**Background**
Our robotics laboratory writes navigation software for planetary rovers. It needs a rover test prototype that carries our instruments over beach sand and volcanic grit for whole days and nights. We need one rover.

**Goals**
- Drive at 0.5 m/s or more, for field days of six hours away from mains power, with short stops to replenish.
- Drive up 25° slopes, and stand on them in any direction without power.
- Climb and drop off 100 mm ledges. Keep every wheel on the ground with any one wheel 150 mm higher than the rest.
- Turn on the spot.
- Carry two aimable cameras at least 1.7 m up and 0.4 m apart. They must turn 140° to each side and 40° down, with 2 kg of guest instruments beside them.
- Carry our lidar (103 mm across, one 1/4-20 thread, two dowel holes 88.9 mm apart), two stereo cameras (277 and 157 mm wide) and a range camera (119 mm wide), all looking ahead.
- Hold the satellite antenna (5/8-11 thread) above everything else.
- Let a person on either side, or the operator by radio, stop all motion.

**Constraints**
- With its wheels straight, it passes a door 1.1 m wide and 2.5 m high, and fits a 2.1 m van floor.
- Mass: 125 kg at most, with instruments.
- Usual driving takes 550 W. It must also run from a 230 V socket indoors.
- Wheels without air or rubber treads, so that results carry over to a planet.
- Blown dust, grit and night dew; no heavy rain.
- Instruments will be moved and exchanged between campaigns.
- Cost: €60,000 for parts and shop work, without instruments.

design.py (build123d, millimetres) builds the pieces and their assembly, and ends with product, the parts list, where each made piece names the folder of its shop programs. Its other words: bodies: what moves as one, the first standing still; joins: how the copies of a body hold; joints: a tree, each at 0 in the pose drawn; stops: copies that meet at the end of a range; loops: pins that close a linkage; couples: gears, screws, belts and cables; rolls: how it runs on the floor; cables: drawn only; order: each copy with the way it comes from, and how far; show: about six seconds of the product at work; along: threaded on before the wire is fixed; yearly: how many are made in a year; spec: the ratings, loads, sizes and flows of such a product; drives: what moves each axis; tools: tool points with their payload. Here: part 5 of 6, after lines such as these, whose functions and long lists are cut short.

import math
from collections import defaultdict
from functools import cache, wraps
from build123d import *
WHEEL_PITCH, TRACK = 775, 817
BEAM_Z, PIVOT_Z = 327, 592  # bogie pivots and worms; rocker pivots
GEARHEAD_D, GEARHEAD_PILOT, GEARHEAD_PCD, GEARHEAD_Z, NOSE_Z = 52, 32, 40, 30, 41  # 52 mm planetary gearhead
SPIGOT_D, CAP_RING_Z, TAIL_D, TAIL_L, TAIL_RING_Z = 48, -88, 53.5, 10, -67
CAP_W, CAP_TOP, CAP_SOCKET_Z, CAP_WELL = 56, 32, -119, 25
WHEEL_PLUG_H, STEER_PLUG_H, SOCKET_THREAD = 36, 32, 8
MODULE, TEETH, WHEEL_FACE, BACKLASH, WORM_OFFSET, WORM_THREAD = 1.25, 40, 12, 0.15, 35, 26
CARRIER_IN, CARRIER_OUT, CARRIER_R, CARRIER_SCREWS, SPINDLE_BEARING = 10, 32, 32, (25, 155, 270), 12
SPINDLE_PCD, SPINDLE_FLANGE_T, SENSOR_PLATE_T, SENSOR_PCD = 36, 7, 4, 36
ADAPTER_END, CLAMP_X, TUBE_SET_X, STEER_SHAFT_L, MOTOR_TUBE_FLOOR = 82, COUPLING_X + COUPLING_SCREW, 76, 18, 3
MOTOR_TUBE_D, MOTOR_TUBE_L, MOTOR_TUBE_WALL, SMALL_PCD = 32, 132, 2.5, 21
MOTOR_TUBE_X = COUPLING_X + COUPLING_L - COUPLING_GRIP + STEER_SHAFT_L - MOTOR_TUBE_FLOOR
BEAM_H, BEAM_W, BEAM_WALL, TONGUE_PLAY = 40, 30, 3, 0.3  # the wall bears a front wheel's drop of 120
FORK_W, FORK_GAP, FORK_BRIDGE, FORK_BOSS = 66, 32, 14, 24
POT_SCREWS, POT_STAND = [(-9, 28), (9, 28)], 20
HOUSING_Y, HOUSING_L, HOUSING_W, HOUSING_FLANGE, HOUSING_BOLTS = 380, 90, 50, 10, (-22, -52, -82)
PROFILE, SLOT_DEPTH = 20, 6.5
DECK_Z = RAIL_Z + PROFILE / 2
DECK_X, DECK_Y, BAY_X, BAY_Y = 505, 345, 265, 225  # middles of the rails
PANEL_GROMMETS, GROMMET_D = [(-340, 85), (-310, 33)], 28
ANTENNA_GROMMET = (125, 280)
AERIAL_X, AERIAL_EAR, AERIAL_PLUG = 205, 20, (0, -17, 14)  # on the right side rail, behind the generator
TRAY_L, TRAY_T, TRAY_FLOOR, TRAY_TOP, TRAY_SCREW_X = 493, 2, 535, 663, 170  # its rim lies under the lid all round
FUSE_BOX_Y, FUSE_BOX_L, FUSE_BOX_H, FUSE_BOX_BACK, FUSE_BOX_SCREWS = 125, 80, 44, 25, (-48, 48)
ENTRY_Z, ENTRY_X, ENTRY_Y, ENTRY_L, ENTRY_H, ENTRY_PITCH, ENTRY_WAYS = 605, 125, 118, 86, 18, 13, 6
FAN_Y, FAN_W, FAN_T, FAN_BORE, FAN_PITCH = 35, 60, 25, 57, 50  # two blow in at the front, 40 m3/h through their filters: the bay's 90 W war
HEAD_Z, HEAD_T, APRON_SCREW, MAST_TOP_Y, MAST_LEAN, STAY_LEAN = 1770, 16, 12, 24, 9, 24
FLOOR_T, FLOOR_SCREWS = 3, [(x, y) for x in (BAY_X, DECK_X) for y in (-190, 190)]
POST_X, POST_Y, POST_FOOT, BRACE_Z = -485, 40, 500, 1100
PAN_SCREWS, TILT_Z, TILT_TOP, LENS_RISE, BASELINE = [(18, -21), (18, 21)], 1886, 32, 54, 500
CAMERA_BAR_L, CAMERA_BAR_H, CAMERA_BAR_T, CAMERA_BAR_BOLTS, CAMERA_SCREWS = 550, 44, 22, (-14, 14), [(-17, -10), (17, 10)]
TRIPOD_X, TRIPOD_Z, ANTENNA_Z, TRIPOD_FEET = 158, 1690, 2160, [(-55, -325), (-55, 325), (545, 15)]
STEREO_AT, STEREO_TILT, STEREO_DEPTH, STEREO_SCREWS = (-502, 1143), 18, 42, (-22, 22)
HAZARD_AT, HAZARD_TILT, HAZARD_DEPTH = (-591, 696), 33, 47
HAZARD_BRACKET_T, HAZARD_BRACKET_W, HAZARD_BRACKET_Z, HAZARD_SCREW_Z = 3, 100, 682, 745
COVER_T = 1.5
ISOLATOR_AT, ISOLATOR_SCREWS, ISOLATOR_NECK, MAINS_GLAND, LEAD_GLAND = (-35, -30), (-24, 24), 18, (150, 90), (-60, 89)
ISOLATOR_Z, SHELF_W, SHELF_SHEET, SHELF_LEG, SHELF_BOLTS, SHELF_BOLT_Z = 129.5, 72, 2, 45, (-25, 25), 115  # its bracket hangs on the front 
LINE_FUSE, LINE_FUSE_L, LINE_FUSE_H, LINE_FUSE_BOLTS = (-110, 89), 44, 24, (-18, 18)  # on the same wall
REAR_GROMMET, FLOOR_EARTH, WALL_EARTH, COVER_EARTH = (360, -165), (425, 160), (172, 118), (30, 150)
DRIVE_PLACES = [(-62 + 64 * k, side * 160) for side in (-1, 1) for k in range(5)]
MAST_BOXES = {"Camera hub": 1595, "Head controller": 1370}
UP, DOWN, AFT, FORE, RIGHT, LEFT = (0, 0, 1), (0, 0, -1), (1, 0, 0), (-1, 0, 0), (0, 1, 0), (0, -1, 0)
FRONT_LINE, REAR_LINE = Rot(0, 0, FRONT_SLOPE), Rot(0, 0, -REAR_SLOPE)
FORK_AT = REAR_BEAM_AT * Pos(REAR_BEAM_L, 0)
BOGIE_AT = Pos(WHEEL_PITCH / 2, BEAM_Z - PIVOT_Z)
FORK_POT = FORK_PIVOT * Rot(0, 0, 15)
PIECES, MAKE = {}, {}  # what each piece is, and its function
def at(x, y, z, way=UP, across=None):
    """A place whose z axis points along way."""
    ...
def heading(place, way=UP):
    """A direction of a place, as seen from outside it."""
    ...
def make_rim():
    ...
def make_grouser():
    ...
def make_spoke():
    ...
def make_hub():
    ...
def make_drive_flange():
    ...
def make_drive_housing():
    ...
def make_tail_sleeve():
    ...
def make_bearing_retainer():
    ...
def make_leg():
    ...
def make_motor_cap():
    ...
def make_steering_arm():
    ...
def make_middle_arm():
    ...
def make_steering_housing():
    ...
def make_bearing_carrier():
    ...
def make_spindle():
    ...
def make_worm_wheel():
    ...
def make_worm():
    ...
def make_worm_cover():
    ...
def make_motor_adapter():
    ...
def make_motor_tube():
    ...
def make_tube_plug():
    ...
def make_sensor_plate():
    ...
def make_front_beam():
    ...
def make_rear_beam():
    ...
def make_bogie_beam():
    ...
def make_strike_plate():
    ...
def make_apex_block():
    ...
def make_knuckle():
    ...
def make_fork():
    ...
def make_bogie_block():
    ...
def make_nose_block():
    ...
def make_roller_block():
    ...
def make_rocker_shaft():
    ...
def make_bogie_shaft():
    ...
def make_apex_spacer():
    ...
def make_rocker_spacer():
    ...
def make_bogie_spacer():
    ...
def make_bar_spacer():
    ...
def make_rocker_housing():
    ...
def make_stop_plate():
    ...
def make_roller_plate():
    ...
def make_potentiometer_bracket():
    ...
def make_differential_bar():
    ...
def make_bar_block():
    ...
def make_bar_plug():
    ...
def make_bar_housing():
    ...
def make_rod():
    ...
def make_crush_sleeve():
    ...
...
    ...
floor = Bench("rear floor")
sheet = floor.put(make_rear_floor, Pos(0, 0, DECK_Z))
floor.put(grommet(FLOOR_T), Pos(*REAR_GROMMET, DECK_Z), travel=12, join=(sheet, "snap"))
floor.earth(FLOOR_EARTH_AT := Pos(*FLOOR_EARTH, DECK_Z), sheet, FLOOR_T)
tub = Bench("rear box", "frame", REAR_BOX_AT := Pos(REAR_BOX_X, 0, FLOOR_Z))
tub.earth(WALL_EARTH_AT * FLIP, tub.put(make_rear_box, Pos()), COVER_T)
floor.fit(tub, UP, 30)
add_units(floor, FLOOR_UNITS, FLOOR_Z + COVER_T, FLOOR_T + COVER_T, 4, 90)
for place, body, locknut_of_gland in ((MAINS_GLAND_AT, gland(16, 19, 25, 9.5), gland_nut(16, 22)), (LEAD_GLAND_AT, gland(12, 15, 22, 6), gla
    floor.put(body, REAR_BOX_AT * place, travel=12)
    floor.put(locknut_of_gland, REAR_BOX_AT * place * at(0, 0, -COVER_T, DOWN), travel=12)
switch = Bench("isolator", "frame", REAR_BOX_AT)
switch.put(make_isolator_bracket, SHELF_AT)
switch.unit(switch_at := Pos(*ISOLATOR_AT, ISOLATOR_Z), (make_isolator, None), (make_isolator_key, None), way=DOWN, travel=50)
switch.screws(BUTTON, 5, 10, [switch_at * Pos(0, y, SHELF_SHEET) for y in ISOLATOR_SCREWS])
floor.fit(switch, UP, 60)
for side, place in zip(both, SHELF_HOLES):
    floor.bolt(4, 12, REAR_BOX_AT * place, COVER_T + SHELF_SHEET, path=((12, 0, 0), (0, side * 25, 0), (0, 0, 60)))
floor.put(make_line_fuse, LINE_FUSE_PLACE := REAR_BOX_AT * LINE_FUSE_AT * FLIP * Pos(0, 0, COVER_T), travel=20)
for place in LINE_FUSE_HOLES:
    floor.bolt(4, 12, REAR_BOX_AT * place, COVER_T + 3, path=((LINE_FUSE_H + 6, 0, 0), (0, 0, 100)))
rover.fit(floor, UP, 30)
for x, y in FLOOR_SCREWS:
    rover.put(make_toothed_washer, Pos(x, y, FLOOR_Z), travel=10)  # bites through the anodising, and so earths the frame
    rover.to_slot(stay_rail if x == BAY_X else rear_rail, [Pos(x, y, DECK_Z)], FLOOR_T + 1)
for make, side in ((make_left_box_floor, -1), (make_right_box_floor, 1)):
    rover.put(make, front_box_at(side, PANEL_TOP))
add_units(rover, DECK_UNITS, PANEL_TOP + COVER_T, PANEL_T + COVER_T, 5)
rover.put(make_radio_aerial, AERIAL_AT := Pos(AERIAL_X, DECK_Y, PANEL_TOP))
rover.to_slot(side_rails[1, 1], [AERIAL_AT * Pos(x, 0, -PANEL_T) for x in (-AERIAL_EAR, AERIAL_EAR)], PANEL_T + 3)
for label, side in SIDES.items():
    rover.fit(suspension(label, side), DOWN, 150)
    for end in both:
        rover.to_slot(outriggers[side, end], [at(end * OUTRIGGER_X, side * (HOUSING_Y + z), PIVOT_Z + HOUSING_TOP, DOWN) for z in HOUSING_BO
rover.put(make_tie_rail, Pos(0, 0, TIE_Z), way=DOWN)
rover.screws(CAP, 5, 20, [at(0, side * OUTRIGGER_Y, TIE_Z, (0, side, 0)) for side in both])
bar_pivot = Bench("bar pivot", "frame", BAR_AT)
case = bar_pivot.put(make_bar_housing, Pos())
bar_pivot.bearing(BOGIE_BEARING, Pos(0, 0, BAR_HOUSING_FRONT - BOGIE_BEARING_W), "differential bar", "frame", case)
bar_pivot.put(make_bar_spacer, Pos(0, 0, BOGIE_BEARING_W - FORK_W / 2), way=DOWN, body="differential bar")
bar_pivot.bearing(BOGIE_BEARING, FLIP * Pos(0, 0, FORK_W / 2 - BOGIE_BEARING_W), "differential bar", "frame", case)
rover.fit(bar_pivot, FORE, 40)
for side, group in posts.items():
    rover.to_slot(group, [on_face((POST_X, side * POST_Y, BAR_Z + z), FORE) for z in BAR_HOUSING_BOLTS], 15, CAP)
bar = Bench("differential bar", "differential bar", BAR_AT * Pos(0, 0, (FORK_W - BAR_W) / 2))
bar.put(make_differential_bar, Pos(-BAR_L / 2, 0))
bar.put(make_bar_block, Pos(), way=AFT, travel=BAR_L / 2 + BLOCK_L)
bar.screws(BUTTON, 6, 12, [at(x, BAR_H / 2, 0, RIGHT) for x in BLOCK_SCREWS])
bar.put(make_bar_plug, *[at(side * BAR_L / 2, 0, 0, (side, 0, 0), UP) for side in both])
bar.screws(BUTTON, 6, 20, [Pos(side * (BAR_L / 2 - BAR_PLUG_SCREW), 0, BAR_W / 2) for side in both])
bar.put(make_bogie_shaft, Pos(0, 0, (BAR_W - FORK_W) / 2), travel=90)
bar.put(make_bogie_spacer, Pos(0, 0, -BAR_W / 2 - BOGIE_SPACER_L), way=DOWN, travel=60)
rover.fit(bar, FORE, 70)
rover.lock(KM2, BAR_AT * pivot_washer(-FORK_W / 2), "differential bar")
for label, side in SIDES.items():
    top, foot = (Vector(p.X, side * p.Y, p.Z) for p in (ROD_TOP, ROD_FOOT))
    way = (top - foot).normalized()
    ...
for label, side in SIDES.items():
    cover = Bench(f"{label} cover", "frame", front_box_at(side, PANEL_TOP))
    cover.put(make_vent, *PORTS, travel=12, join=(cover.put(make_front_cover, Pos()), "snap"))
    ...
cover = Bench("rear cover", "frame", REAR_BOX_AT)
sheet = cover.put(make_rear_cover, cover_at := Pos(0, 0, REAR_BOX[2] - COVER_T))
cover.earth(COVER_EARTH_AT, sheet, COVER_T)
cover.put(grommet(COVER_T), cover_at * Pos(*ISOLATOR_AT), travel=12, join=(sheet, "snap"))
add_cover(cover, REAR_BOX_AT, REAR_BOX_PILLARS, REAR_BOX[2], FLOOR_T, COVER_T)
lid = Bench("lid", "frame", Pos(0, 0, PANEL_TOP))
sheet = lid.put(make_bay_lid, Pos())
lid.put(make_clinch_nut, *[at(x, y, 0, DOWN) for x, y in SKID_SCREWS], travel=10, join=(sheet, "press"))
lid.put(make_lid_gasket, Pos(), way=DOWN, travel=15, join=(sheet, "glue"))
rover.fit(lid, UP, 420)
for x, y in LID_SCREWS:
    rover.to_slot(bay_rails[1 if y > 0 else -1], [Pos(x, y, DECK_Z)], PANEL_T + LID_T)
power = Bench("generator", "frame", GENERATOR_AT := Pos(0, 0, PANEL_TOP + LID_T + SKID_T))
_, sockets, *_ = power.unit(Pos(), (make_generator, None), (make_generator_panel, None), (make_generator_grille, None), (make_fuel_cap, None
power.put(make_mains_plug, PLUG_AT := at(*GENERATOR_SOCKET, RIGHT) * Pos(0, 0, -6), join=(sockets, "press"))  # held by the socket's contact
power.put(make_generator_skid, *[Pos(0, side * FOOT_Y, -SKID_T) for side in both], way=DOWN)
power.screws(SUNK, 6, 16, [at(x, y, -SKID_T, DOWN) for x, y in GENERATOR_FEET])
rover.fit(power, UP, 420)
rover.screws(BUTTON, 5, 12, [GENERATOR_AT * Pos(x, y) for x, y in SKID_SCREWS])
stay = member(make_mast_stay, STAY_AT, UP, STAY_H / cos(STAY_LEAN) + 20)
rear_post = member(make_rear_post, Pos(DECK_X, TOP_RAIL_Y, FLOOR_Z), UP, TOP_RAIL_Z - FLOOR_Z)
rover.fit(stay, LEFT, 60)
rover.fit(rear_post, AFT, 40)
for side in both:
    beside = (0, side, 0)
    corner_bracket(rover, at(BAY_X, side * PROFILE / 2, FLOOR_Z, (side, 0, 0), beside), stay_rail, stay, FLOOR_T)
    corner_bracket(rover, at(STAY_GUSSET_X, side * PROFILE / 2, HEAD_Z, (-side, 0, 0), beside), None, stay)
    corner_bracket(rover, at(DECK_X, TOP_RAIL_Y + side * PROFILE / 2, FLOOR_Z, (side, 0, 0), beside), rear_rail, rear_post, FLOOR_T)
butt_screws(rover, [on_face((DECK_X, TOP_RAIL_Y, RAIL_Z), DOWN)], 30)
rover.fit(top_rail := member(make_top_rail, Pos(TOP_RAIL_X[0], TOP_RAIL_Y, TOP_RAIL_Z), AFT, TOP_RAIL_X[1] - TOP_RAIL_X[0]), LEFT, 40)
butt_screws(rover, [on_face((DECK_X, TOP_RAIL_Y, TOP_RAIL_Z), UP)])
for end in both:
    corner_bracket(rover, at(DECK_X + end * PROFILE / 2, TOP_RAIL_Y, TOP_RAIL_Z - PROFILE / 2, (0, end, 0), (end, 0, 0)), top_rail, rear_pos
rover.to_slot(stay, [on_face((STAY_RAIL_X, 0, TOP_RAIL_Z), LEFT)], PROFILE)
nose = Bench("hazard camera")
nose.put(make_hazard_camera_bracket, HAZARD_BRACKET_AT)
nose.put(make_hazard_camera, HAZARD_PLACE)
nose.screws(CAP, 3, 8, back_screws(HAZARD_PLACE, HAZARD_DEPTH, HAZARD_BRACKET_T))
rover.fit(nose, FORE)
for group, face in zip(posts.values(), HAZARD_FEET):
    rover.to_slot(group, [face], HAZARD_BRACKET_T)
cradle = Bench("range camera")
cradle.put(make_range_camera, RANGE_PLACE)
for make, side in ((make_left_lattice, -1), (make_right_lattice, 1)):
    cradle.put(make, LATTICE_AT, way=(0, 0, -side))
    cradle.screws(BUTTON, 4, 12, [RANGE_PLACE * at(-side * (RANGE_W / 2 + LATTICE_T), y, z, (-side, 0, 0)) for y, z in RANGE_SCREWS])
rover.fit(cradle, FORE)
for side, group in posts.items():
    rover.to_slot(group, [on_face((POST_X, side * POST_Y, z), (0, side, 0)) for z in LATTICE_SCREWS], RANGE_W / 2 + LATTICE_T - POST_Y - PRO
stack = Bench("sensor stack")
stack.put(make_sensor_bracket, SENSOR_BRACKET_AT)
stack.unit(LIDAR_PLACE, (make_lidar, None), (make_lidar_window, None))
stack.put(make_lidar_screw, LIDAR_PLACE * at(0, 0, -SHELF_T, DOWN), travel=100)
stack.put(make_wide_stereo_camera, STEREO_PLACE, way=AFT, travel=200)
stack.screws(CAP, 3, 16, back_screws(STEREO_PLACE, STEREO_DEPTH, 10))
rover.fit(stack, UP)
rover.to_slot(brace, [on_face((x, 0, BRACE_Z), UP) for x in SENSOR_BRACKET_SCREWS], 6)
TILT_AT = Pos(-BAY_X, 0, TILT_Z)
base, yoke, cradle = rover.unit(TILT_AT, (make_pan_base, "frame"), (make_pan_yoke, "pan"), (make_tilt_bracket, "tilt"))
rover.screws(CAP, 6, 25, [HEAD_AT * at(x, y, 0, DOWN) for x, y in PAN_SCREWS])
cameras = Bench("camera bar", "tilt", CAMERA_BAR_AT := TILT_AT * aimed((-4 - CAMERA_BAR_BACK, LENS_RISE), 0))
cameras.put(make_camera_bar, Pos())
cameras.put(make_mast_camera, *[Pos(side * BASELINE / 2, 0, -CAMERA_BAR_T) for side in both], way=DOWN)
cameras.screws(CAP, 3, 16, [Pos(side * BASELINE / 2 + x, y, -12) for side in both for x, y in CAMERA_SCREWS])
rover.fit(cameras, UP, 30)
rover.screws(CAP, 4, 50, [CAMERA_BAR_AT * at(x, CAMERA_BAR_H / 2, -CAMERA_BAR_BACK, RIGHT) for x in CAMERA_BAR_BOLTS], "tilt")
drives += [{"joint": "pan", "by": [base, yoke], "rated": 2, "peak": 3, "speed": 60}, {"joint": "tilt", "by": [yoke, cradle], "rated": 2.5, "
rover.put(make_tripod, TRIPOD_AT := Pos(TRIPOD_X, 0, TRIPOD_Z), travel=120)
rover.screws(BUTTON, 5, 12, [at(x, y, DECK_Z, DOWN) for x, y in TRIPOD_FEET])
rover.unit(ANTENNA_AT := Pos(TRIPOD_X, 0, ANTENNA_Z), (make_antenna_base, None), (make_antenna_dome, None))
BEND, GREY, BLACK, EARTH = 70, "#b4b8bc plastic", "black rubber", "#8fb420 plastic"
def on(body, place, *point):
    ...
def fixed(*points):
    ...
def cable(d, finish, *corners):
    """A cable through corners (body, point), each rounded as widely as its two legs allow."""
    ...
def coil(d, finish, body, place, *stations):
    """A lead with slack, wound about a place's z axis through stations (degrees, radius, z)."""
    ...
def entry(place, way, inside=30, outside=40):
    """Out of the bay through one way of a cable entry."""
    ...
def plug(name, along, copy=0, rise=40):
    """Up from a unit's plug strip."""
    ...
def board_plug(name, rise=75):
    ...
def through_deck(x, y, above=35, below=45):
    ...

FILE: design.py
def chassis_cables(label, side):
    """To the five motors and the angle sensors of one side. Lanes lie side by side on the beams, counted inboard."""
    rocker, swing, view, first = f"{label} rocker", f"{label} bogie", side_frame(side), 5 * (side > 0)
    front, rear = ENTRIES[side, -1], ENTRIES[side, 1]

    def lane(body, line, across, *stations, face=1):
        return [on(body, view * line, x, face * (BEAM_H / 2 + 3.8), side * across) for x in stations]

    def to_wheel(name, *rise):
        frame, carrier = wheels[f"{name} {label}"]
        return [on(carrier, frame, 0, y, CAP_SOCKET_Z) for y in (*rise, CAP_TOP + WHEEL_PLUG_H)]

    def in_tube(body, end, *stations):
        return [on(body, inboard(side, end * WHEEL_PITCH, BEAM_Z), side * end * (MOTOR_TUBE_X + x), WORM_OFFSET, 0) for x in stations]

    def to_steering(body, end):
        return in_tube(body, end, MOTOR_TUBE_L + 72, MOTOR_TUBE_L + 5 + STEER_PLUG_H)

    def to_sensor(body, end):
        return [on(body, inboard(side, end * WHEEL_PITCH, BEAM_Z), side * end * x, 0, CARRIER_OUT + SENSOR_PLATE_T + 15) for x in (70, 34)]

    def down_front(way, across, last):
        return entry(front, way, outside=110 - 12 * across / 8) + lane(rocker, FRONT_LINE, across, -220, -290, -last)

    def over_fork(way, across, last):
        loop = [on(rocker, view * BOGIE_AT, 5, 100, side * (across + 72)), on(swing, view * BOGIE_AT, 70, 70, side * (across + 72))]
        return entry(rear, way, outside=110 - across) + lane(rocker, REAR_LINE, across, 200, 270, 345) + loop + lane(swing, BOGIE_AT, across, 115, last)

    def round_gearbox(body, end):
        """A free loop, which is still slack with the wheel steered to its stop."""
        return [on(body, inboard(side, end * WHEEL_PITCH, BEAM_Z), side * end * x, y, z) for x, y, z in ((0, 40, 105), (35, 130, 15))]

    def drive(k):
        return plug("Servo drive", 15, first + k, 36)

    potentiometer = view * FORK_AT * FORK_POT * outward(side) * FLIP * Pos(0, 0, FORK_W / 2 + POT_STAND + 23)
    return [
        cable(7, GREY, *drive(0), *down_front(1, 0, 600), *round_gearbox(rocker, -1), *to_wheel("front", 115)),
        cable(6, GREY, *drive(1), *down_front(0, 8, 330), on(rocker, view * FRONT_LINE, -360, 24, side * 30), *to_steering(rocker, -1)),
        cable(4, GREY, *board_plug(f"front {label}", 85), *down_front(2, -7, 640), *to_sensor(rocker, -1)),
        cable(7, GREY, *drive(2), *entry(rear, 4, outside=90), *lane(rocker, REAR_LINE, 6.5, 200, 270, 320), on(rocker, view * REAR_LINE, 375, 24, side * 45), on(swing, view * BOGIE_AT, -45, -20, side * 45),
              *lane(swing, BOGIE_AT, 6.5, -105, -290, face=-1), on(swing, view * BOGIE_AT, -345, -20, side * 90), *to_wheel("middle", 120)),
        cable(7, GREY, *drive(3), *over_fork(2, -6.5, 250), *round_gearbox(swing, 1), *to_wheel("rear", 115)),
        cable(6, GREY, *drive(4), *over_fork(3, 0, 165)[:-4], on(rocker, view * BOGIE_AT, 0, 100, side * 88), on(swing, view * BOGIE_AT, 62, 25, side * 75), *to_steering(swing, 1)),
        cable(4, GREY, *board_plug(f"rear {label}", 70), *over_fork(1, -12.2, 260), *to_sensor(swing, 1)),
        cable(4, GREY, *board_plug(swing, 80), *entry(rear, 5, outside=75), *lane(rocker, REAR_LINE, 12.2, 200, 270, 310), on(rocker, view * REAR_LINE, 390, 20, side * 105),
              on(rocker, potentiometer, 0, 0, 35), on(rocker, potentiometer, 0, 0, 0)),
        *[tube_lead(body, inboard(side, end * WHEEL_PITCH, BEAM_Z) * at(side * end * MOTOR_TUBE_X, WORM_OFFSET, 0, (side * end, 0, 0))) for body, end in ((rocker, -1), (swing, 1))],
        cable(5, BLACK, *plug("Safety relay", 20 + 4 * side, rise=72), *entry(rear, 0, outside=60), *fixed((115, side * 372, 620), (110, side * 380, DECK_Z + 9), (39, side * 380, DECK_Z + 9)))]


def cap_lead(frame, carrier):
    """From the socket in a motor cap, once round the encoder, to the inner plug."""
    z, lies = GEARHEAD_Z + BRAKE_END - HEADER_H - 2.2, SPIGOT_D / 2 - 2.3
    return coil(4, BLACK, carrier, frame, (90, lies + 1, z), (60, lies, z), (-160, lies, z), (-195, lies - 1.2, z), (-238, 15.2, z))


def tube_lead(body, tube):
    """From the back of a steering motor, one and a half turns round its tube, to the inner plug."""
    start, end, lies = MOTOR_TUBE_FLOOR + STEER_MOTOR_L - 4, MOTOR_TUBE_L + STEM_Z - STEM_L - STEM_HEAD[1] / 2, MOTOR_TUBE_D / 2 - MOTOR_TUBE_WALL - 1.8
    return coil(3, GREY, body, tube, (0, lies - 1, start), (60, lies, start + 2), (450, lies, end - 2), (540, STEM_HEAD[0] / 2 + 0.8, end))


def up_the_mast(side, way, x, top):
    """From the bay's front wall through the deck, and up one side of the middle upright."""
    (gx, gy), near = PANEL_GROMMETS[1], way if side > 0 else ENTRY_WAYS - 1 - way
    return entry(END_ENTRIES[side, -1], near, 22, 45) + through_deck(gx + x, side * gy, 30, 60) + fixed(*[(x - BAY_X, side * 13.6, z) for z in (DECK_Z + 60, DECK_Z + 100, top)])


def into_box(side, way, x, y):
    (gx, gy), near = PANEL_GROMMETS[0], way if side > 0 else ENTRY_WAYS - 1 - way
    return entry(END_ENTRIES[side, -1], near, 22, 45) + through_deck(gx + x, side * gy + y, 72, 60)


def to_the_nose(side, way, y=20):
    near = way if side > 0 else ENTRY_WAYS - 1 - way
    return entry(END_ENTRIES[side, -1], near, 22, 130) + fixed((POST_X + 50, side * y, ENTRY_Z + 22), (POST_X, side * y, ENTRY_Z + 27), (POST_X, side * y, DECK_Z + 25))


def to_the_rear(way, x, y, above):
    return entry(END_ENTRIES[-1, 1], way, 35, 30) + through_deck(REAR_GROMMET[0] + x, REAR_GROMMET[1] + y, above, 60)


def camera_lead(side):
    back = -CAMERA_BAR_T - 58
    return cable(5, BLACK, *[on("tilt", CAMERA_BAR_AT, -side * x, y, z) for x, y, z in ((BASELINE / 2, 0, back), (BASELINE / 2, 0, back - 35), (170, 0, back - 35), (120, 0, -CAMERA_BAR_T - 5), (45, 0, -CAMERA_BAR_T - 5), (30, 0, -130))],
                 *fixed((-120, side * 25, HEAD_Z - 30), (-222, side * 20, HEAD_Z - 85), (-222, side * 20, MAST_BOXES["Camera hub"] + 33)))


def drive_leads(k):
    """Its fused 24 V lead, by way of the duct, and the bus with the torque-off pair from the drive before it."""
    (x, y), side = DRIVE_PLACES[k], 1 if k > 4 else -1
    before = board_plug("drives") if k == 4 else plug("Servo drive", -22, k + 1 if k < 4 else 0 if k == 5 else k - 1, 30 if k != 5 else 70)
    return [cable(5, BLACK, *plug("Terminal row", -90 + 40 * (k % 5) + 8 * side, rise=32), *fixed((x, side * 105, BAY_FLOOR + 70)), *plug("Servo drive", 0, k, 32)[::-1]),
            cable(3, "#7a3fa0 plastic", *before, *plug("Servo drive", -12, k, 30 if k != 5 else 70)[::-1])]


HUB_Z, CONTROLLER_Z = MAST_BOXES.values()
ISOLATOR_STUD = REAR_BOX_AT * Pos(*ISOLATOR_AT, ISOLATOR_Z - 17)
REAR_LEG, POLE_LEAD, LEG_LEAD = TRIPOD_AT * tripod_leg(2)[0], (12, -12), 22  # where the antenna's lead lies beside them
LEAD_TIE_Y, LEAD_TIE_Z = FRAME_LEG_Y + PROFILE / 2 + 2.6, 603  # where the always-on lead runs down the rear left frame leg
ROCKER_POTENTIOMETER = Pos(0, HOUSING_L + POT_STAND + 13 - HOUSING_Y, PIVOT_Z)


def beside_leg(length):
    return "frame", (REAR_LEG * Pos(0, 0, length)).position + Vector(LEFT) * LEG_LEAD


# Rails
#   230 V, 3.7 A: generator with its breaker, plug with residual-current breaker, 3 x 1.5 mm2 cord through its gland, fused mains supply; from its earth
#   terminal a wire each to the studs of the box, of its cover (300 long, so that this can be laid aside) and of the floor, which toothed washers bond to the frame
#   24 V (27 V while the generator runs), 130 A: 30 A from the supply, which takes 850 W of the generator's 1000, and 100 A from the battery that floats on it.
#   The loads are 21 A in usual driving, 54 A with all drives at their rating and 107 A with all at their peak. The supply's 50 W of loss go into the floor
#   switched, 125 A: isolator, contactor, 16 mm2 to the terminal row and by a loom to the fuse box: ten drives with their brakes, head controller, braking chopper
#   always on, 12 A: from the isolator by 65 mm of lead to a 20 A fuse inside the box, then sheathed 6 mm2 past the contactor to branch fuses: converters, chassis board, safety relay
#   12 V, 12 A: computer and its FireWire cameras, lidar interface, range camera, network switch and receiver, radio, two bay fans;  5 V, 5 A: inertial unit
# Motors and sensors
#   six wheel motors, 6.2 A (22 W of loss) and 14 A peak, and four steering motors, 2.8 A and 4.3 A peak: a servo drive each that limits it so, fused 2 x 1.5 mm2
#   from the terminal row, and one grey cable each with motor, encoder and brake cores, which ends in a plug on the cap or the tube;
#   behind each socket a loop of lead and an inner plug reach the motor
#   six wheel brakes, 0.2 A each from the brake output of their drive: without current each holds 38 N m, and 30 degrees of slope ask 12; the worms lock the steering
#   downhill the drives feed the electronics and the battery, and the chopper takes what a full battery can't
#   four steering sensors and three potentiometers: 5 V and a signal each, to the chassis board
#   on the board only plugs with the same pin-out are alike: supply JST VH 2, CAN PH 3, stop contacts XH 2 and XH 4, coil PH 2, angle sensors XH 3
#   CAN from the computer through the board to every drive, terminated in the computer and in the last drive
#   pan and tilt steppers with their encoders: head controller, on a serial lead from the computer
#   mast cameras: camera hub; lidar: its interface; these and the other cameras: computer; satellite receiver and radio: Ethernet to the switch, and coax to their aerials
# Stop
#   both contacts of both buttons and the radio's stop contacts lie in the two channels of the safety relay. It opens the contactor's coil by two contacts and
#   the drives' torque-off pair by the third: all twelve axes lose their power and the brakes close. It stays out until the radio's reset is pressed, and
#   won't reset while the contactor's mirror contact shows it welded. The chassis board's transistor also drops the contactor on a silent bus
cables = [
    *chassis_cables("left", -1), *chassis_cables("right", 1), *[lead for k in range(len(DRIVE_PLACES)) for lead in drive_leads(k)],
    *[cap_lead(*wheel) for wheel in wheels.values()],
    cable(4, GREY, *board_plug("left rocker", 60), *entry(ENTRIES[-1, -1], 5, outside=54), on("frame", ROCKER_POTENTIOMETER, -45, 0, 0), on("frame", ROCKER_POTENTIOMETER, -13.5, 0, 0)),
    cable(8, BLACK, *[on("frame", GENERATOR_AT * PLUG_AT, 0, 0, z) for z in (40, 85)], *fixed((150, 270, DECK_Z + 45)), *[on("frame", REAR_BOX_AT * MAINS_GLAND_AT, 0, 0, z) for z in (80, 27, -10, -59)],
          *plug("Mains supply", 130)[:1]),
    cable(3, EARTH, *plug("Mains supply", 143, rise=22), *[on("frame", FLOOR_EARTH_AT, x, 0, FLOOR_T + z) for x, z in ((35, 75), (35, 2.1), (15, 2.1))]),
    cable(3, EARTH, *plug("Mains supply", 98, rise=65), *[on("frame", REAR_BOX_AT * WALL_EARTH_AT * FLIP, x, 0, COVER_T + 2.1) for x in (54, 15)]),
    cable(3, EARTH, *plug("Mains supply", 112, rise=72), *[on("frame", REAR_BOX_AT * COVER_EARTH_AT, x, y, COVER_T + z) for x, y, z in ((130, 60, 9), (130, 0, 6), (45, 0, 2.1), (15, 0, 2.1))]),
    *[cable(6, finish, *plug("Mains supply", along, rise=55), *plug("Buffer battery", along + 8, rise=22)[::-1]) for finish, along in (("red plastic", 45), (BLACK, 60))],
    cable(8, "red plastic", *plug("Buffer battery", -42, rise=27), on("frame", ISOLATOR_STUD, 18, 0, 0)),
    cable(8, "red plastic", *[on("frame", ISOLATOR_STUD, 0, y, 0) for y in (-18, -55)], *plug("Contactor", 20, rise=47)[::-1]),
    cable(8, "red plastic", *plug("Terminal row", 98, rise=45), *to_the_rear(2, -5, -3, 115), *plug("Contactor", -20, rise=47)[::-1]),
    cable(8, BLACK, *plug("Terminal row", 86, rise=55), *to_the_rear(3, 3, 5, 130), *plug("Buffer battery", -92, rise=40)[::-1]),
    cable(5, "red plastic", *[on("frame", ISOLATOR_STUD, x, y, z) for x, y, z in ((-11, -14, -10), (-20, -26, -10))], *[on("frame", LINE_FUSE_PLACE, -LINE_FUSE_L / 2 - x, 0, LINE_FUSE_H / 2) for x in (15, 0)]),
    cable(5, "red plastic", *[on("frame", LINE_FUSE_PLACE, LINE_FUSE_L / 2 + x, 0, LINE_FUSE_H / 2) for x in (0, 12)], *[on("frame", REAR_BOX_AT * LEAD_GLAND_AT, 0, 0, z) for z in (-28, -10, 24, 55)],
          *fixed((240, -270, 725)), *through_deck(ANTENNA_GROMMET[0] + 5, 3 - ANTENNA_GROMMET[1], 40, 33)[::-1], *fixed(*[(x, -LEAD_TIE_Y, LEAD_TIE_Z + z) for x, z in ((BAY_X, 29), (BAY_X, -29), (332, -29))]),
          *entry(END_ENTRIES[-1, 1], 0, 35, 85)[::-1], *plug("Terminal row", 60, rise=60)[::-1]),
    cable(4, BLACK, *board_plug("coil", 60), *to_the_rear(1, 3, -7, 92), *plug("Contactor", -8, rise=25)[::-1]),
    cable(4, BLACK, *plug("Safety relay", 42, rise=60), *to_the_rear(4, 8, -2, 100), *plug("Contactor", 4, rise=33)[::-1]),
    *[cable(3, BLACK, *plug("Safety relay", x, rise=z), *board_plug(name, z + 17)[::-1]) for name, x, z in (("stop 1", 36, 35), ("stop 2", 30, 45))],
    cable(3, BLACK, *plug("Safety relay", 8, rise=50), *plug("Servo drive", -22, 4, 45)[::-1]),
    cable(3, BLACK, *plug("Terminal row", -75, rise=20), *plug("Safety relay", -15, rise=45)[::-1]),
    cable(4, BLACK, *plug("Safety relay", -40, rise=70), *into_box(1, 5, 0, 7), *plug("Radio modem", 35, rise=24)[::-1]),
    cable(5, BLACK, *plug("Terminal row", -32, rise=45), *plug("Braking chopper", 28, rise=48)[::-1]),
    cable(10, BLACK, *plug("Terminal row", 30, rise=48), *[on("frame", FUSE_BOX_AT, 0, 0, -FUSE_BOX_BACK - z) for z in (45, 0)]),
    cable(5, BLACK, *plug("Terminal row", -65), *plug("Converter 12 V", 60, rise=50)[::-1]),
    cable(4, BLACK, *plug("Terminal row", 45, rise=25), *plug("Converter 5 V", -20)[::-1]),
    cable(4, BLACK, *plug("Terminal row", 10, rise=25), *board_plug("supply", 65)[::-1]),
    cable(5, BLACK, *plug("Converter 12 V", 40, rise=70), *plug("Computer", 50, rise=55)[::-1]),
    cable(3, "#7a3fa0 plastic", *plug("Computer", 42, rise=30), *board_plug("computer", 80)[::-1]),
    cable(3, BLACK, *plug("Converter 5 V", 20, rise=75), *[on("frame", INERTIAL_AT, 0, 8, PLINTH_H + z) for z in (85, 22)]),
    cable(4, BLACK, *plug("Computer", 34, rise=25), *[on("frame", INERTIAL_AT, 0, -8, PLINTH_H + z) for z in (55, 22)]),
    cable(6, BLACK, *plug("Computer", 26, rise=45), *up_the_mast(-1, 1, 4, HUB_Z - 130), *fixed((-225, -15, HUB_Z - 75), (-225, -15, HUB_Z - 33))),
    cable(4, BLACK, *plug("Converter 12 V", -50, rise=35), *plug("Lidar interface", -12, rise=47)[::-1]),
    *[cable(3, BLACK, *plug("Converter 12 V", along, rise=52), *[on("frame", inlet, FAN_W / 2 - 1, 0, -TRAY_T - FAN_T - z) for z in (40, 0)]) for inlet, along in zip(AIR_INLETS, (22, 10))],
    cable(4, "#f0c018 plastic", *plug("Computer", 18, rise=25), *plug("Lidar interface", 18, rise=51)[::-1]),
    cable(6, "#8fb0c0 plastic", *plug("Lidar interface", 0, rise=36), *up_the_mast(-1, 2, -4, BRACE_Z - 50), *fixed((-370, -15, BRACE_Z - 45), (-375, -15, BRACE_Z + 150)), *[on("frame", LIDAR_PLACE, x, 0, 12) for x in (100, 62)]),
    cable(6, BLACK, *plug("Terminal row", -100, rise=45), *up_the_mast(1, 1, 4, CONTROLLER_Z - 120), *fixed((-235, 15, CONTROLLER_Z - 70), (-235, 15, CONTROLLER_Z - 33))),
    cable(5, "#8fb0c0 plastic", *plug("Computer", 10, rise=55), *up_the_mast(1, 2, -4, BRACE_Z - 50), *fixed((-400, 25, BRACE_Z - 45)), *[on("frame", STEREO_PLACE, -60, 0, -STEREO_DEPTH / 2 - z) for z in (60, 0)]),
    cable(5, BLACK, *plug("Computer", 2, rise=40), *to_the_nose(-1, 0), *fixed((POST_X, -20, HAZARD_SCREW_Z + 45), (-515, -20, HAZARD_SCREW_Z + 45), (-540, -62, HAZARD_SCREW_Z + 30)), *[on("frame", HAZARD_PLACE, 62, 0, -HAZARD_DEPTH / 2 - z) for z in (35, 0)]),
    cable(6, BLACK, *plug("Computer", -6, rise=55), *fixed((-190, 80, ENTRY_Z + 10)), *to_the_nose(1, 0), *fixed((POST_X, 20, 880)), *[on("frame", RANGE_PLACE, -20, 0, -69 - z) for z in (55, 0)]),
    cable(4, BLACK, *plug("Converter 12 V", -35, rise=45), *to_the_nose(1, 3, 13), *fixed((POST_X, 13, 860)), *[on("frame", RANGE_PLACE, 15, -15, -69 - z) for z in (45, 0)]),
    cable(4, BLACK, *plug("Computer", -24, rise=30), *entry(END_ENTRIES[-1, -1], 2, 22, 45), *through_deck(PANEL_GROMMETS[1][0], -PANEL_GROMMETS[1][1] - 6, 25, 60),
          *fixed((-252, -28, DECK_Z + 40), *[(-252.6, 0, z) for z in (DECK_Z + 80, DECK_Z + 130, CONTROLLER_Z - 130)], (-237, -12, CONTROLLER_Z - 80), (-237, -12, CONTROLLER_Z - 33))),
    cable(5, "#f0c018 plastic", *plug("Computer", -14, rise=40), *into_box(-1, 4, 5, 4), *plug("Network switch", 20, rise=34)[::-1]),
    cable(4, BLACK, *plug("Converter 12 V", -20, rise=65), *into_box(-1, 5, 4, -5), *plug("Network switch", 40, rise=30)[::-1]),
    cable(4, BLACK, *plug("Converter 12 V", -5, rise=55), *into_box(1, 4, 6, 0), *plug("Radio modem", 50, rise=25)[::-1]),
    cable(4, BLACK, *plug("Network switch", -40, rise=38), *plug("Satellite receiver", -55, rise=20)[::-1]),
    cable(5, "#f0c018 plastic", *plug("Network switch", -22, rise=40), *plug("Satellite receiver", -35, rise=20)[::-1]),
    cable(5, BLACK, *[on("frame", AERIAL_AT * Pos(*AERIAL_PLUG), 0, y, 0) for y in (0, -30)], *through_deck(*ANTENNA_GROMMET, 28, 38)[::-1],
          *fixed((60, 265, 616), (-60, 265, 616), (-140, 265, 630), (-310, 265, 630)), *through_deck(PANEL_GROMMETS[0][0], PANEL_GROMMETS[0][1] - 7, 72, 50), *plug("Radio modem", 0, rise=24)[::-1]),
    cable(5, "#f0c018 plastic", *plug("Network switch", 0, rise=34), *through_deck(-344, -80, 72, 70)[::-1], *through_deck(-344, 85, 72, 70), *plug("Radio modem", 20, rise=26)[::-1]),
    camera_lead(-1), camera_lead(1),
    cable(6, BLACK, *[on("frame", TILT_AT, x, 0, PAN_BASE + 23) for x in (72, 125)], *fixed((-150, 35, HUB_Z), (-235, 18, CONTROLLER_Z + 85), (-235, 18, CONTROLLER_Z + 33))),
    cable(4, BLACK, *[on("pan", TILT_AT, 42, y, -31) for y in (20, 120)], *[on("frame", TILT_AT, 0, y, PAN_BASE + 15) for y in (130, 30)]),
    cable(6, "#f0c018 plastic", *[on("frame", ANTENNA_AT * Pos(*ANTENNA_PLUG), 0, 0, z) for z in (0, -22)], *[on("frame", TRIPOD_AT, *POLE_LEAD, z) for z in (ANTENNA_Z - TRIPOD_Z - 35, 60)], on("frame", TRIPOD_AT, 60, -25, 25),
          beside_leg(100), beside_leg(420), *fixed((385, -42, 1240), (410, -42, 1120)), beside_leg(695), beside_leg(795), *fixed((440, -70, 880), (140, -270, 840)),
          *through_deck(ANTENNA_GROMMET[0] - 4, -ANTENNA_GROMMET[1] - 3, 140, 110)[::-1],
          *fixed((-60, -300, 535), (-120, -335, 632), (-400, -335, 632), (-440, -250, 560), (-370, -150, 560)), *through_deck(-344, -89, 76, 85), *plug("Satellite receiver", 20, rise=22)[::-1])]

# The ties that hold them
ROUND_BEAM = [(BEAM_W / 2, -BEAM_H / 2, 0), (BEAM_W / 2, BEAM_H / 2, 0), (11.3, BEAM_H / 2 + 4, 3.6), (-11.3, BEAM_H / 2 + 4, 3.6), (-BEAM_W / 2, BEAM_H / 2, 0), (-BEAM_W / 2, -BEAM_H / 2, 0)]
BEAM_TIE, BLACK_TIE = tie("Cable tie", "cable tie 200 x 4.8, natural", "white plastic", 4.8, *ROUND_BEAM), tie("Black cable tie", "cable tie 200 x 4.8, black", "black plastic", 4.8, *ROUND_BEAM)
MAST_STRAP = tie("Cable strap", "hook-and-loop cable strap 25 wide", "black plastic", 25, (12.4, 0, 2.4), (5, 13.6, 3.6), (-5, 13.6, 3.6), (-10, 9, 0), (-10, -9, 0), (-5, -13.6, 3.6), (5, -13.6, 3.6))

for number, (label, side) in enumerate(SIDES.items(), 1):
    for make, beam, body, line, stations in ((BEAM_TIE, "Front beam", "rocker", FRONT_LINE, (-305, -400)), (BLACK_TIE, "Front beam", "rocker", FRONT_LINE, (-570,)), (BEAM_TIE, "Rear beam", "rocker", REAR_LINE, (280,)),
                                             (BEAM_TIE, "Bogie beam", "bogie", BOGIE_AT, (160, 225)), (BEAM_TIE, "Bogie beam", "bogie", BOGIE_AT * Rot(180, 0, 0), (-250, -205))):
        for x in stations:
            rover.steps.append({"put": [name := rover.copy(make, side_frame(side) * line * Pos(x, 0) * Rot(0, 90, 0), f"{label} {body}")], "in_place": "tied"})
            joins.append([name, f"{beam}-{number}", "tie"])
LEAD_TIE = tie("Lead tie", "cable tie 140 x 3.6", "black plastic", 3.6, (-10, 10, 0), (-10, -10, 0), (0, FRAME_LEG_Y - LEAD_TIE_Y, 2.6), (10, -10, 0), (10, 10, 0))
rover.steps.append({"put": [name := rover.copy(LEAD_TIE, Pos(BAY_X, -FRAME_LEG_Y, LEAD_TIE_Z))], "in_place": "tied"})
joins.append([name, "Frame leg-3", "tie"])
TAPE_GLUE = 0.05
POLE_TAPE = tie("Pole tape", "self-adhesive cloth tape 25 wide", "black plastic", 25, (0, 0, 13 + TAPE_GLUE), (*POLE_LEAD, 3))
LEG_TAPES = [(tie(f"Leg tape {wide}", f"self-adhesive cloth tape {wide} wide", "white plastic", wide, (0, 0, r + TAPE_GLUE), (LEG_LEAD, 0, 3)), at(*(REAR_LEG * Pos(0, 0, length)).position, heading(REAR_LEG), LEFT))
             for wide, r, length in ((48, 13, 372), (30, 15, 745))]
for place, held in (*[(Pos(-BAY_X, 0, z), "Mast upright-1") for z in (780, 930, 975, 1180)], (at(-355, 0, BRACE_Z, AFT, DOWN), "Brace-1")):
    rover.steps.append({"put": [name := rover.copy(MAST_STRAP, place)], "in_place": "tied"})
    joins.append([name, held, "tie"])
for make, place in (*[(POLE_TAPE, TRIPOD_AT * Pos(0, 0, z)) for z in (98, 405)], *LEG_TAPES):
    rover.steps.append({"put": [name := rover.copy(make, place)], "in_place": "wound"})
    joins.append([name, "Tripod-1", "glue"])
groups = []
steps = rover.order(groups)

if __name__ == "__main__":
    assembly = Compound(children=[
        *[place * make_mast_rail() for place in places["Mast rail"]],  # Mast rail
        *[place * make_stay_rail() for place in places["Stay rail"]],  # Stay rail
        *[place * make_front_rail() for place in places["Front rail"]],  # Front rail
        *[place * make_rear_rail() for place in places["Rear rail"]],  # Rear rail
        *[place * make_bay_rail() for place in places["Bay rail"]],  # Bay rail
        *[place * make_spine() for place in places["Spine"]],  # Spine
        *[place * MAKE["Cap screw M5x25"]() for place in places["Cap screw M5x25"]],  # Cap screw M5x25
        *[place * make_mast_upright() for place in places["Mast upright"]],  # Mast upright
        *[place * make_mast_leg() for place in places["Mast leg"]],  # Mast leg
        *[place * make_corner_bracket() for place in places["Corner bracket"]],  # Corner bracket
        *[place * make_slot_nut() for place in places["Slot nut"]],  # Slot nut
        *[place * MAKE["Button screw M5x8, thread lock"]() for place in places["Button screw M5x8, thread lock"]],  # Button screw M5x8, thread lock
        *[place * make_mast_head() for place in places["Mast head"]],  # Mast head
        *[place * MAKE["Cap screw M5x16"]() for place in places["Cap screw M5x16"]],  # Cap screw M5x16
        *[place * make_low_side_rail() for place in places["Low side rail"]],  # Low side rail
        *[place * make_frame_leg() for place in places["Frame leg"]],  # Frame leg
        *[place * make_low_cross_rail() for place in places["Low cross rail"]],  # Low cross rail
        *[place * MAKE["Button screw M5x50"]() for place in places["Button screw M5x50"]],  # Button screw M5x50
        *[place * make_side_plate() for place in places["Side plate"]],  # Side plate
        *[place * make_outrigger() for place in places["Outrigger"]],  # Outrigger
        *[place * make_side_rail() for place in places["Side rail"]],  # Side rail
        *[place * MAKE["Button screw M5x30"]() for place in places["Button screw M5x30"]],  # Button screw M5x30
        *[place * MAKE["Countersunk screw M5x20"]() for place in places["Countersunk screw M5x20"]],  # Countersunk screw M5x20
        *[place * make_front_post() for place in places["Front post"]],  # Front post
        *[place * make_brace() for place in places["Brace"]],  # Brace
        *[place * MAKE["Button screw M5x25"]() for place in places["Button screw M5x25"]],  # Button screw M5x25
        *[place * make_post_beam() for place in places["Post beam"]],  # Post beam
        *[place * MAKE["Camera hub"]() for place in places["Camera hub"]],  # Camera hub
        *[place * MAKE["Head controller"]() for place in places["Head controller"]],  # Head controller
        *[place * make_bay_tray() for place in places["Bay tray"]],  # Bay tray
        *[place * make_standoff() for place in places["Standoff"]],  # Standoff
        *[place * make_shim() for place in places["Shim"]],  # Shim
        *[place * MAKE["Button screw M5x10, thread lock"]() for place in places["Button screw M5x10, thread lock"]],  # Button screw M5x10, thread lock
        *[place * MAKE["Cable entry 6+7+4+4"]() for place in places["Cable entry 6+7+4+4"]],  # Cable entry 6+7+4+4
        *[place * MAKE["Cable entry 6+7+4"]() for place in places["Cable entry 6+7+4"]],  # Cable entry 6+7+4
        *[place * MAKE["Cable entry 5+4+7+6+7+4"]() for place in places["Cable entry 5+4+7+6+7+4"]],  # Cable entry 5+4+7+6+7+4
        *[place * MAKE["Cable entry 4+5+4+6+6+5"]() for place in places["Cable entry 4+5+4+6+6+5"]],  # Cable entry 4+5+4+6+6+5
        *[place * MAKE["Cable entry 6+6+5+4+4+4"]() for place in places["Cable entry 6+6+5+4+4+4"]],  # Cable entry 6+6+5+4+4+4
        *[place * MAKE["Cable entry 5+4+8+8+4"]() for place in places["Cable entry 5+4+8+8+4"]],  # Cable entry 5+4+8+8+4
        *[place * make_bay_fan() for place in places["Bay fan"]],  # Bay fan
        *[place * make_air_filter() for place in places["Air filter"]],  # Air filter
        *[place * MAKE["Button screw M4x40"]() for place in places["Button screw M4x40"]],  # Button screw M4x40
        *[place * MAKE["Computer"]() for place in places["Computer"]],  # Computer
        *[place * MAKE["Button screw M4x8, thread lock"]() for place in places["Button screw M4x8, thread lock"]],  # Button screw M4x8, thread lock
        *[place * MAKE["Converter 12 V"]() for place in places["Converter 12 V"]],  # Converter 12 V
        *[place * MAKE["Converter 5 V"]() for place in places["Converter 5 V"]],  # Converter 5 V
        *[place * MAKE["Servo drive"]() for place in places["Servo drive"]],  # Servo drive
        *[place * MAKE["Terminal row"]() for place in places["Terminal row"]],  # Terminal row
        *[place * MAKE["Lidar interface"]() for place in places["Lidar interface"]],  # Lidar interface
        *[place * MAKE["Safety relay"]() for place in places["Safety relay"]],  # Safety relay
        *[place * MAKE["Braking chopper"]() for place in places["Braking chopper"]],  # Braking chopper
        *[place * make_fuse_box() for place in places["Fuse box"]],  # Fuse box
        *[place * MAKE["Button screw M4x12, thread lock"]() for place in places["Button screw M4x12, thread lock"]],  # Button screw M4x12, thread lock
        *[place * MAKE["Lock nut M4"]() for place in places["Lock nut M4"]],  # Lock nut M4
        *[place * make_fuse_box_lid() for place in places["Fuse box lid"]],  # Fuse box lid
        *[place * make_cable_duct() for place in places["Cable duct"]],  # Cable duct
        *[place * MAKE["Button screw M4x10, thread lock"]() for place in places["Button screw M4x10, thread lock"]],  # Button screw M4x10, thread lock
        *[place * make_inertial_plinth() for place in places["Inertial plinth"]],  # Inertial plinth
        *[place * make_inertial_unit() for place in places["Inertial unit"]],  # Inertial unit
        *[place * MAKE["Cap screw M4x30"]() for place in places["Cap screw M4x30"]],  # Cap screw M4x30
        *[place * make_chassis_board() for place in places["Chassis board"]],  # Chassis board
        *[place * MAKE["Cap screw M3x8"]() for place in places["Cap screw M3x8"]],  # Cap screw M3x8
        *[place * make_tie_rail() for place in places["Tie rail"]],  # Tie rail
        *[place * MAKE["Cap screw M5x20"]() for place in places["Cap screw M5x20"]],  # Cap screw M5x20
        *[place * make_front_panel() for place in places["Front panel"]],  # Front panel
        *[place * MAKE["Grommet 2 mm"]() for place in places["Grommet 2 mm"]],  # Grommet 2 mm
        *[place * make_rear_panel() for place in places["Rear panel"]],  # Rear panel
        *[place * make_rear_floor() for place in places["Rear floor"]],  # Rear floor
        *[place * MAKE["Grommet 3 mm"]() for place in places["Grommet 3 mm"]],  # Grommet 3 mm
        *[place * make_earth_stud() for place in places["Earth stud"]],  # Earth stud
        *[place * make_ring_terminal() for place in places["Ring terminal"]],  # Ring terminal
        *[place * make_rear_box() for place in places["Rear box"]],  # Rear box
        *[place * MAKE["Mains supply"]() for place in places["Mains supply"]],  # Mains supply
        *[place * MAKE["Buffer battery"]() for place in places["Buffer battery"]],  # Buffer battery
        *[place * MAKE["Contactor"]() for place in places["Contactor"]],  # Contactor
        *[place * make_isolator_bracket() for place in places["Isolator bracket"]],  # Isolator bracket
        *[place * make_line_fuse() for place in places["Line fuse"]],  # Line fuse
        *[place * make_toothed_washer() for place in places["Toothed washer"]],  # Toothed washer
        *[place * make_left_box_floor() for place in places["Left box floor"]],  # Left box floor
        *[place * make_right_box_floor() for place in places["Right box floor"]],  # Right box floor
        *[place * MAKE["Network switch"]() for place in places["Network switch"]],  # Network switch
        *[place * MAKE["Satellite receiver"]() for place in places["Satellite receiver"]],  # Satellite receiver
        *[place * MAKE["Radio modem"]() for place in places["Radio modem"]],  # Radio modem
        *[place * make_radio_aerial() for place in places["Radio aerial"]],  # Radio aerial
        *[place * make_fork() for place in places["Fork"]],  # Fork
        *[place * make_stop_roller() for place in places["Stop roller"]],  # Stop roller
        *[place * make_stop_roller_sleeve() for place in places["Stop roller sleeve"]],  # Stop roller sleeve
        *[place * MAKE["Cap screw M6x80"]() for place in places["Cap screw M6x80"]],  # Cap screw M6x80
        *[place * MAKE["Lock nut M6"]() for place in places["Lock nut M6"]],  # Lock nut M6
        *[place * make_rocker_housing() for place in places["Rocker housing"]],  # Rocker housing
        *[place * make_dowel() for place in places["Dowel"]],  # Dowel
        *[place * MAKE["Bearing 6004 inner ring"]() for place in places["Bearing 6004 inner ring"]],  # Bearing 6004 inner ring
        *[place * MAKE["Bearing 6004 outer ring"]() for place in places["Bearing 6004 outer ring"]],  # Bearing 6004 outer ring
        *[place * make_rocker_spacer() for place in places["Rocker spacer"]],  # Rocker spacer
        *[place * make_stop_plate() for place in places["Stop plate"]],  # Stop plate
        *[place * make_rocker_roller() for place in places["Rocker roller"]],  # Rocker roller
        *[place * make_rocker_roller_sleeve() for place in places["Rocker roller sleeve"]],  # Rocker roller sleeve
        *[place * MAKE["Button screw M8x55"]() for place in places["Button screw M8x55"]],  # Button screw M8x55
        *[place * MAKE["Lock nut M8"]() for place in places["Lock nut M8"]],  # Lock nut M8
        *[place * make_apex_block() for place in places["Apex block"]],  # Apex block
        *[place * make_front_beam() for place in places["Front beam"]],  # Front beam
        *[place * MAKE["Button screw M6x30"]() for place in places["Button screw M6x30"]],  # Button screw M6x30
        *[place * MAKE["Button screw M6x12, thread lock"]() for place in places["Button screw M6x12, thread lock"]],  # Button screw M6x12, thread lock
        *[place * make_rear_beam() for place in places["Rear beam"]],  # Rear beam
        *[place * make_knuckle() for place in places["Knuckle"]],  # Knuckle
        *[place * make_crush_sleeve() for place in places["Crush sleeve"]],  # Crush sleeve
        *[place * make_steering_arm() for place in places["Steering arm"]],  # Steering arm
        *[place * make_leg() for place in places["Leg"]],  # Leg
        *[place * make_bearing_carrier() for place in places["Bearing carrier"]],  # Bearing carrier
        *[place * MAKE["Bearing 7004 inner ring"]() for place in places["Bearing 7004 inner ring"]],  # Bearing 7004 inner ring
        *[place * MAKE["Bearing 7004 outer ring"]() for place in places["Bearing 7004 outer ring"]],  # Bearing 7004 outer ring
        *[place * MAKE["Lip seal 28"]() for place in places["Lip seal 28"]],  # Lip seal 28
        *[place * make_spindle() for place in places["Spindle"]],  # Spindle
        *[place * MAKE["Key 6x4x20"]() for place in places["Key 6x4x20"]],  # Key 6x4x20
        *[place * make_worm_wheel() for place in places["Worm wheel"]],  # Worm wheel
        *[place * make_sensor_plate() for place in places["Sensor plate"]],  # Sensor plate
        *[place * make_steering_sensor() for place in places["Steering sensor"]],  # Steering sensor
        *[place * make_steering_sensor_shaft() for place in places["Steering sensor shaft"]],  # Steering sensor shaft
        *[place * MAKE["Countersunk screw M3x8"]() for place in places["Countersunk screw M3x8"]],  # Countersunk screw M3x8
        *[place * make_motor_tube() for place in places["Motor tube"]],  # Motor tube
        *[place * make_steering_motor() for place in places["Steering motor"]],  # Steering motor
        *[place * make_steering_motor_shaft() for place in places["Steering motor shaft"]],  # Steering motor shaft
        *[place * make_coupling() for place in places["Coupling"]],  # Coupling
        *[place * MAKE["Set screw M4x6"]() for place in places["Set screw M4x6"]],  # Set screw M4x6
        *[place * make_tube_plug() for place in places["Tube plug"]],  # Tube plug
        *[place * MAKE["O-ring 24"]() for place in places["O-ring 24"]],  # O-ring 24
        *[place * MAKE["Button screw M3x6, thread lock"]() for place in places["Button screw M3x6, thread lock"]],  # Button screw M3x6, thread lock
        *[place * MAKE["Steering motor socket"]() for place in places["Steering motor socket"]],  # Steering motor socket
        *[place * make_steering_inner_plug() for place in places["Steering inner plug"]],  # Steering inner plug
        *[place * MAKE["Steering motor plug"]() for place in places["Steering motor plug"]],  # Steering motor plug
        *[place * make_steering_housing() for place in places["Steering housing"]],  # Steering housing
        *[place * MAKE["Cap screw M4x20"]() for place in places["Cap screw M4x20"]],  # Cap screw M4x20
        *[place * MAKE["Tab washer MB4"]() for place in places["Tab washer MB4"]],  # Tab washer MB4
        *[place * MAKE["Locknut KM4"]() for place in places["Locknut KM4"]],  # Locknut KM4
        *[place * MAKE["Cap screw M4x25"]() for place in places["Cap screw M4x25"]],  # Cap screw M4x25
        *[place * make_worm() for place in places["Worm"]],  # Worm
        *[place * MAKE["Bearing 6000 inner ring"]() for place in places["Bearing 6000 inner ring"]],  # Bearing 6000 inner ring
        *[place * MAKE["Bearing 6000 outer ring"]() for place in places["Bearing 6000 outer ring"]],  # Bearing 6000 outer ring
        *[place * make_worm_cover() for place in places["Worm cover"]],  # Worm cover
        *[place * MAKE["Cap screw M4x14"]() for place in places["Cap screw M4x14"]],  # Cap screw M4x14
        *[place * make_motor_adapter() for place in places["Motor adapter"]],  # Motor adapter
        *[place * MAKE["Cap screw M4x55"]() for place in places["Cap screw M4x55"]],  # Cap screw M4x55
        *[place * MAKE["Set screw M5x6"]() for place in places["Set screw M5x6"]],  # Set screw M5x6
        *[place * MAKE["Set screw M6x6"]() for place in places["Set screw M6x6"]],  # Set screw M6x6
        *[place * MAKE["Cap screw M6x14"]() for place in places["Cap screw M6x14"]],  # Cap screw M6x14
        *[place * make_rim() for place in places["Rim"]],  # Rim
        *[place * make_grouser() for place in places["Grouser"]],  # Grouser
        *[place * make_hub() for place in places["Hub"]],  # Hub
        *[place * make_spoke() for place in places["Spoke"]],  # Spoke
        *[place * make_spoke_screw() for place in places["Spoke screw, thread lock"]],  # Spoke screw, thread lock
        *[place * make_rivet() for place in places["Rivet"]],  # Rivet
        *[place * MAKE["Bearing 6810 inner ring"]() for place in places["Bearing 6810 inner ring"]],  # Bearing 6810 inner ring
        *[place * MAKE["Bearing 6810 outer ring"]() for place in places["Bearing 6810 outer ring"]],  # Bearing 6810 outer ring
        *[place * make_snap_ring() for place in places["Snap ring"]],  # Snap ring
        *[place * MAKE["Bearing 6812 inner ring"]() for place in places["Bearing 6812 inner ring"]],  # Bearing 6812 inner ring
        *[place * MAKE["Bearing 6812 outer ring"]() for place in places["Bearing 6812 outer ring"]],  # Bearing 6812 outer ring
        *[place * MAKE["Lip seal 60"]() for place in places["Lip seal 60"]],  # Lip seal 60
        *[place * make_wheel_motor() for place in places["Wheel motor"]],  # Wheel motor
        *[place * make_wheel_motor_shaft() for place in places["Wheel motor shaft"]],  # Wheel motor shaft
        *[place * make_wheel_brake() for place in places["Wheel brake"]],  # Wheel brake
        *[place * make_wheel_encoder() for place in places["Wheel encoder"]],  # Wheel encoder
        *[place * MAKE["Key 4x4x20"]() for place in places["Key 4x4x20"]],  # Key 4x4x20
        *[place * make_tail_sleeve() for place in places["Tail sleeve"]],  # Tail sleeve
        *[place * MAKE["O-ring 45"]() for place in places["O-ring 45"]],  # O-ring 45
        *[place * MAKE["O-ring 51"]() for place in places["O-ring 51"]],  # O-ring 51
        *[place * make_drive_housing() for place in places["Drive housing"]],  # Drive housing
        *[place * make_bearing_retainer() for place in places["Bearing retainer"]],  # Bearing retainer
        *[place * MAKE["Button screw M5x20"]() for place in places["Button screw M5x20"]],  # Button screw M5x20
        *[place * make_drive_flange() for place in places["Drive flange"]],  # Drive flange
        *[place * make_end_cap() for place in places["End cap"]],  # End cap
        *[place * make_motor_cap() for place in places["Motor cap"]],  # Motor cap
        *[place * MAKE["Wheel motor socket"]() for place in places["Wheel motor socket"]],  # Wheel motor socket
        *[place * make_wheel_inner_plug() for place in places["Wheel inner plug"]],  # Wheel inner plug
        *[place * MAKE["Wheel motor plug"]() for place in places["Wheel motor plug"]],  # Wheel motor plug
        *[place * MAKE["Button screw M6x25"]() for place in places["Button screw M6x25"]],  # Button screw M6x25
        *[place * make_middle_arm() for place in places["Middle arm"]],  # Middle arm
        *[place * make_bogie_beam() for place in places["Bogie beam"]],  # Bogie beam
        *[place * make_bogie_block() for place in places["Bogie block"]],  # Bogie block
        *[place * make_roller_block() for place in places["Roller block"]],  # Roller block
        *[place * make_nose_block() for place in places["Nose block"]],  # Nose block
        *[place * make_strike_plate() for place in places["Strike plate"]],  # Strike plate
        *[place * MAKE["Cap screw M6x55"]() for place in places["Cap screw M6x55"]],  # Cap screw M6x55
        *[place * make_roller_plate() for place in places["Roller plate"]],  # Roller plate
        *[place * MAKE["Button screw M6x45"]() for place in places["Button screw M6x45"]],  # Button screw M6x45
        *[place * make_bogie_spacer() for place in places["Bogie spacer"]],  # Bogie spacer
        *[place * MAKE["Bearing 6202 inner ring"]() for place in places["Bearing 6202 inner ring"]],  # Bearing 6202 inner ring
        *[place * MAKE["Bearing 6202 outer ring"]() for place in places["Bearing 6202 outer ring"]],  # Bearing 6202 outer ring
        *[place * make_bogie_shaft() for place in places["Bogie shaft"]],  # Bogie shaft
        *[place * MAKE["Tab washer MB2"]() for place in places["Tab washer MB2"]],  # Tab washer MB2
        *[place * MAKE["Locknut KM2"]() for place in places["Locknut KM2"]],  # Locknut KM2
        *[place * make_potentiometer_bracket() for place in places["Potentiometer bracket"]],  # Potentiometer bracket
        *[place * make_potentiometer() for place in places["Potentiometer"]],  # Potentiometer
        *[place * make_potentiometer_shaft() for place in places["Potentiometer shaft"]],  # Potentiometer shaft
        *[place * MAKE["Thin nut M10"]() for place in places["Thin nut M10"]],  # Thin nut M10
        *[place * make_rocker_shaft() for place in places["Rocker shaft"]],  # Rocker shaft
        *[place * make_apex_spacer() for place in places["Apex spacer"]],  # Apex spacer
        *[place * make_bar_housing() for place in places["Bar housing"]],  # Bar housing
        *[place * make_bar_spacer() for place in places["Bar spacer"]],  # Bar spacer
        *[place * make_differential_bar() for place in places["Differential bar"]],  # Differential bar
        *[place * make_bar_block() for place in places["Bar block"]],  # Bar block
        *[place * make_bar_plug() for place in places["Bar plug"]],  # Bar plug
        *[place * MAKE["Button screw M6x20"]() for place in places["Button screw M6x20"]],  # Button screw M6x20
        *[place * make_rod() for place in places["Rod"]],  # Rod
        *[place * MAKE["Thin nut M6"]() for place in places["Thin nut M6"]],  # Thin nut M6
        *[place * make_rod_end() for place in places["Rod end"]],  # Rod end
        *[place * make_rod_end_ball() for place in places["Rod end ball"]],  # Rod end ball
        *[place * MAKE["Cap screw M6x30"]() for place in places["Cap screw M6x30"]],  # Cap screw M6x30
        *[place * make_washer() for place in places["Washer M6"]],  # Washer M6
        *[place * MAKE["Cap screw M6x60"]() for place in places["Cap screw M6x60"]],  # Cap screw M6x60
        *[place * make_front_cover() for place in places["Front cover"]],  # Front cover
        *[place * make_vent() for place in places["Vent"]],  # Vent
        *[place * MAKE["Pillar 85"]() for place in places["Pillar 85"]],  # Pillar 85
        *[place * make_stop_box_base() for place in places["Stop box base"]],  # Stop box base
        *[place * make_stop_box_lid() for place in places["Stop box lid"]],  # Stop box lid
        *[place * make_stop_button() for place in places["Stop button"]],  # Stop button
        *[place * make_rear_cover() for place in places["Rear cover"]],  # Rear cover
        *[place * MAKE["Grommet 1.5 mm"]() for place in places["Grommet 1.5 mm"]],  # Grommet 1.5 mm
        *[place * make_isolator() for place in places["Isolator"]],  # Isolator
        *[place * make_isolator_key() for place in places["Isolator key"]],  # Isolator key
        *[place * MAKE["Gland M16"]() for place in places["Gland M16"]],  # Gland M16
        *[place * MAKE["Gland nut M16"]() for place in places["Gland nut M16"]],  # Gland nut M16
        *[place * MAKE["Gland M12"]() for place in places["Gland M12"]],  # Gland M12
        *[place * MAKE["Gland nut M12"]() for place in places["Gland nut M12"]],  # Gland nut M12
        *[place * MAKE["Pillar 134"]() for place in places["Pillar 134"]],  # Pillar 134
        *[place * make_bay_lid() for place in places["Bay lid"]],  # Bay lid
        *[place * make_clinch_nut() for place in places["Clinch nut"]],  # Clinch nut
        *[place * make_lid_gasket() for place in places["Lid gasket"]],  # Lid gasket
        *[place * make_generator() for place in places["Generator"]],  # Generator
        *[place * make_generator_panel() for place in places["Generator panel"]],  # Generator panel
        *[place * make_generator_grille() for place in places["Generator grille"]],  # Generator grille
        *[place * make_fuel_cap() for place in places["Fuel cap"]],  # Fuel cap
        *[place * make_mains_plug() for place in places["Mains plug"]],  # Mains plug
        *[place * make_generator_skid() for place in places["Generator skid"]],  # Generator skid
        *[place * MAKE["Countersunk screw M6x16"]() for place in places["Countersunk screw M6x16"]],  # Countersunk screw M6x16
        *[place * MAKE["Button screw M5x12, thread lock"]() for place in places["Button screw M5x12, thread lock"]],  # Button screw M5x12, thread lock
        *[place * make_mast_stay() for place in places["Mast stay"]],  # Mast stay
        *[place * make_rear_post() for place in places["Rear post"]],  # Rear post
        *[place * MAKE["Cap screw M5x30"]() for place in places["Cap screw M5x30"]],  # Cap screw M5x30
        *[place * make_top_rail() for place in places["Top rail"]],  # Top rail
        *[place * make_hazard_camera_bracket() for place in places["Hazard camera bracket"]],  # Hazard camera bracket
        *[place * make_hazard_camera() for place in places["Hazard camera"]],  # Hazard camera
        *[place * make_range_camera() for place in places["Range camera"]],  # Range camera
        *[place * make_left_lattice() for place in places["Left lattice"]],  # Left lattice
        *[place * make_right_lattice() for place in places["Right lattice"]],  # Right lattice
